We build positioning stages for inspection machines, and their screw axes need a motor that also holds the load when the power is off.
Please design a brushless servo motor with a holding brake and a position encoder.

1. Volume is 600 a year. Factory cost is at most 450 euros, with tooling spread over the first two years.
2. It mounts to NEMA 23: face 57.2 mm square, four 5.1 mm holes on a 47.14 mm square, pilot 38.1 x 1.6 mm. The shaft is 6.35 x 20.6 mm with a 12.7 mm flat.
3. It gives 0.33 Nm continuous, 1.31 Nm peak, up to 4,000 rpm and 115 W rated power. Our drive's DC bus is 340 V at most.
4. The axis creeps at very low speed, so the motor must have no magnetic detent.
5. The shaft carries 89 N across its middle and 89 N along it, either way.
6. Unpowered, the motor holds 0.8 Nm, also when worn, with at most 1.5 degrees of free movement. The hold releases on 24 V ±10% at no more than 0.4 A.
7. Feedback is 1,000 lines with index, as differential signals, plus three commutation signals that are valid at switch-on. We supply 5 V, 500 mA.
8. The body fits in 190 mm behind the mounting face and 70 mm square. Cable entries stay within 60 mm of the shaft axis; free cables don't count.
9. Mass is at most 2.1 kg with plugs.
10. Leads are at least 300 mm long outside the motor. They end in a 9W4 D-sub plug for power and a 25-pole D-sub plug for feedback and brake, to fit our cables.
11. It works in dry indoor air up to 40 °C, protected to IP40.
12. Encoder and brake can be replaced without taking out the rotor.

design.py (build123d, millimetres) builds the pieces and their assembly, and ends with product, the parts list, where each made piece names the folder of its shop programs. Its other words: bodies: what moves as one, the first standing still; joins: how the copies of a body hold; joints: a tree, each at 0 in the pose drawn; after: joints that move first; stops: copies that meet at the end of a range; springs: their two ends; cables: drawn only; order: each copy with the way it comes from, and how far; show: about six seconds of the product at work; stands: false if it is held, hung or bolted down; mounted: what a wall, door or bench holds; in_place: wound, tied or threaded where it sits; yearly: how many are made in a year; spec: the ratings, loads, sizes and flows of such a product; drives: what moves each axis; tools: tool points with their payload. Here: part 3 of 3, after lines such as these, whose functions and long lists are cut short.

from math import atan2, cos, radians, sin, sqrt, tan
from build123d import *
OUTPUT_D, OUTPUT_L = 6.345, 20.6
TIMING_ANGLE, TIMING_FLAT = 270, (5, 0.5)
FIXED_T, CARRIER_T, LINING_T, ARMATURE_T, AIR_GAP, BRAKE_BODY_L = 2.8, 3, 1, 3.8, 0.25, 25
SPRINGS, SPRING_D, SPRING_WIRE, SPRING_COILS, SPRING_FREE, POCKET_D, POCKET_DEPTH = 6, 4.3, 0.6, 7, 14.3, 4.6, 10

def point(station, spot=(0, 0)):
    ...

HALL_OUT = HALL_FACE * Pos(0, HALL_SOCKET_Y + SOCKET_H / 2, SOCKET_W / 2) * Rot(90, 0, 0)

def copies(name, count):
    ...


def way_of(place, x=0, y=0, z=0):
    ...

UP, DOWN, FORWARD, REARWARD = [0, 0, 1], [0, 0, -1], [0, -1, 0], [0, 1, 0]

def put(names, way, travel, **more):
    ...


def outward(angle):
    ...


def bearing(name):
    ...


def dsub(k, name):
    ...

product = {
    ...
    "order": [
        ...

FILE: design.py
        {"group": "Hall board", "steps": [{"put": ["Hall board-1"]}, put(["Hall socket-1", "Thermistor socket-1"], REARWARD, 5)]},
        put("@Hall board", REARWARD, 80),
        put(copies("Board screw", 2), REARWARD, 15),
        put("Hall plug-1", way_of(HALL_OUT, z=1), 5),
        {"group": "sensor", "steps": [{"put": ["Sensor hub-1"]}, put("Ring magnet-1", FORWARD, 5)]},
        put("@sensor", REARWARD, 75),
        # Key, pin and flats fix the commutation angle within 2 degrees; the Hall edges are checked against the back EMF here
        put("Sensor set screw-1", outward(TIMING_ANGLE), 8),
        put("Key-1", outward(TIMING_ANGLE), 5),
        put("Brake hub-1", REARWARD, 65),
        put("Brake set screw-1", outward(TIMING_ANGLE), 8),
        put("Thermistor plug-1", REARWARD, 5),
        # The brake is built pole face up, so springs and spacers stand in their seats; its screws take 2 mm of thread over the
        # free springs. Gap, release and torque are tested on the bench, and a mandrel leaves the disc centred.
        {"group": "brake", "steps": [
            {"put": ["Brake body-1"]},
            put("Brake coil-1", FORWARD, 25),
            put("Brake socket-1", REARWARD, 5),
            put(copies("Brake spacer", 3), FORWARD, 10),
            put(copies("Brake spring", SPRINGS), FORWARD, 15),
            put("Brake armature-1", FORWARD, 15),
            # Once bonded, the disc is ground to 5 +-0.02 over both linings; their bond lines are drawn as part of them
            {"group": "lined disc", "steps": [{"put": ["Friction disc-1"]}, put("Brake lining-1", FORWARD, 5), put("Brake lining-2", REARWARD, 5)]},
            put("@lined disc", FORWARD, 10),
            put("Brake plate-1", FORWARD, 10),
            put(copies("Spacer screw", 3), FORWARD, 25),
        ]},
        {"group": "adapter", "steps": [{"put": ["Brake adapter-1"]}, put("@brake", REARWARD, 20), put(copies("Brake screw", 3), FORWARD, 25)]},
        put("@adapter", REARWARD, 85),
        put(copies("Adapter screw", 2), REARWARD, 40),
        put("Brake plug-1", UP, 6),
        put("Brake housing-1", REARWARD, 50),
        put(copies("Wire grommet", 2), REARWARD, 10),
        put(copies("Housing screw", 4), REARWARD, 45),
        put(["Small gland body-1", "Small gland nut-1", "Brake gland seal-1"], UP, 12),
        put(bearing("Tail"), REARWARD, 25),
        put("Tail wave spring-1", REARWARD, 20),
        {"group": "base", "steps": [{"put": ["Encoder base-1"]}, put(copies("Board post", 2), REARWARD, 10)]},
        put("@base", REARWARD, 20),
        put(copies("Base screw", 2), REARWARD, 15),

        # The disc's track is centred on the hub's bore within 0.01 under a microscope, before its glue sets
        {"group": "code wheel", "steps": [{"put": ["Encoder hub-1"]}, put("Code disc-1", REARWARD, 10)]},
        put("@code wheel", REARWARD, 18),
        put("Encoder set screw-1", outward(TIMING_ANGLE), 8),
        put("Read head-1", UP, 15),
        put(copies("Head screw", 2), REARWARD, 15),
        {"group": "encoder board", "steps": [{"put": ["Encoder board-1"]}, put(["Hall socket-2", "Signal socket-1"], REARWARD, 5), put("Head socket-1", FORWARD, 5)]},
        put("@encoder board", REARWARD, 10),
        put("Encoder cap-1", REARWARD, 25),
        {"group": "phase connector", "steps": [{"put": ["Phase socket-1"]}, put("Connector clip-1", DOWN, 16), put("Phase plug-1", UP, 8)]},
        put("@phase connector", REARWARD, 10),
        put(copies("Cap screw", 2), REARWARD, 15),
        put(["Hall plug-2", "Signal plug-1"], REARWARD, 6),
        # The cover slides up its two cables, and their glands are screwed in last
        put("Encoder cover-1", REARWARD, 45),
        put(copies("Cover screw", 2), REARWARD, 55),
        put(["Large gland body-1", "Large gland nut-1", "Power gland seal-1"], UP, 12),
        put(["Large gland body-2", "Large gland nut-2", "Feedback gland seal-1"], UP, 12),
        put(dsub(0, "Feedback"), REARWARD, 20),
        put(dsub(1, "Power"), UP, 20),
        {"put": copies("Cable tie", 2), "in_place": "tied"},
    ],
    "show": [
        {"move": {"brake": AIR_GAP}, "seconds": 0.4},
        {"move": {"shaft": 1080}, "seconds": 2.4},
        {"move": {"shaft": 810}, "seconds": 1},
        {"move": {"shaft": 0}, "seconds": 1.8},
        {"move": {"brake": 0}, "seconds": 0.4},
    ],
    "stands": False,
    "mounted": ["Front flange-1"],
    "spec": {
        "grams": 1930,
        "volts": 340,
        "watts": 115,
        "ip": 40,
        "mates": [["Front flange-1", "NEMA 23"]],
        "loads": [
            {"on": "Shaft-1", "newtons": 89, "way": DOWN, "at": point(-OUTPUT_L / 2)},
            {"on": "Shaft-1", "newtons": 89, "way": REARWARD, "at": point(-OUTPUT_L)},
            {"joint": "shaft", "newton_metres": 1.31},
        ],
    },
}
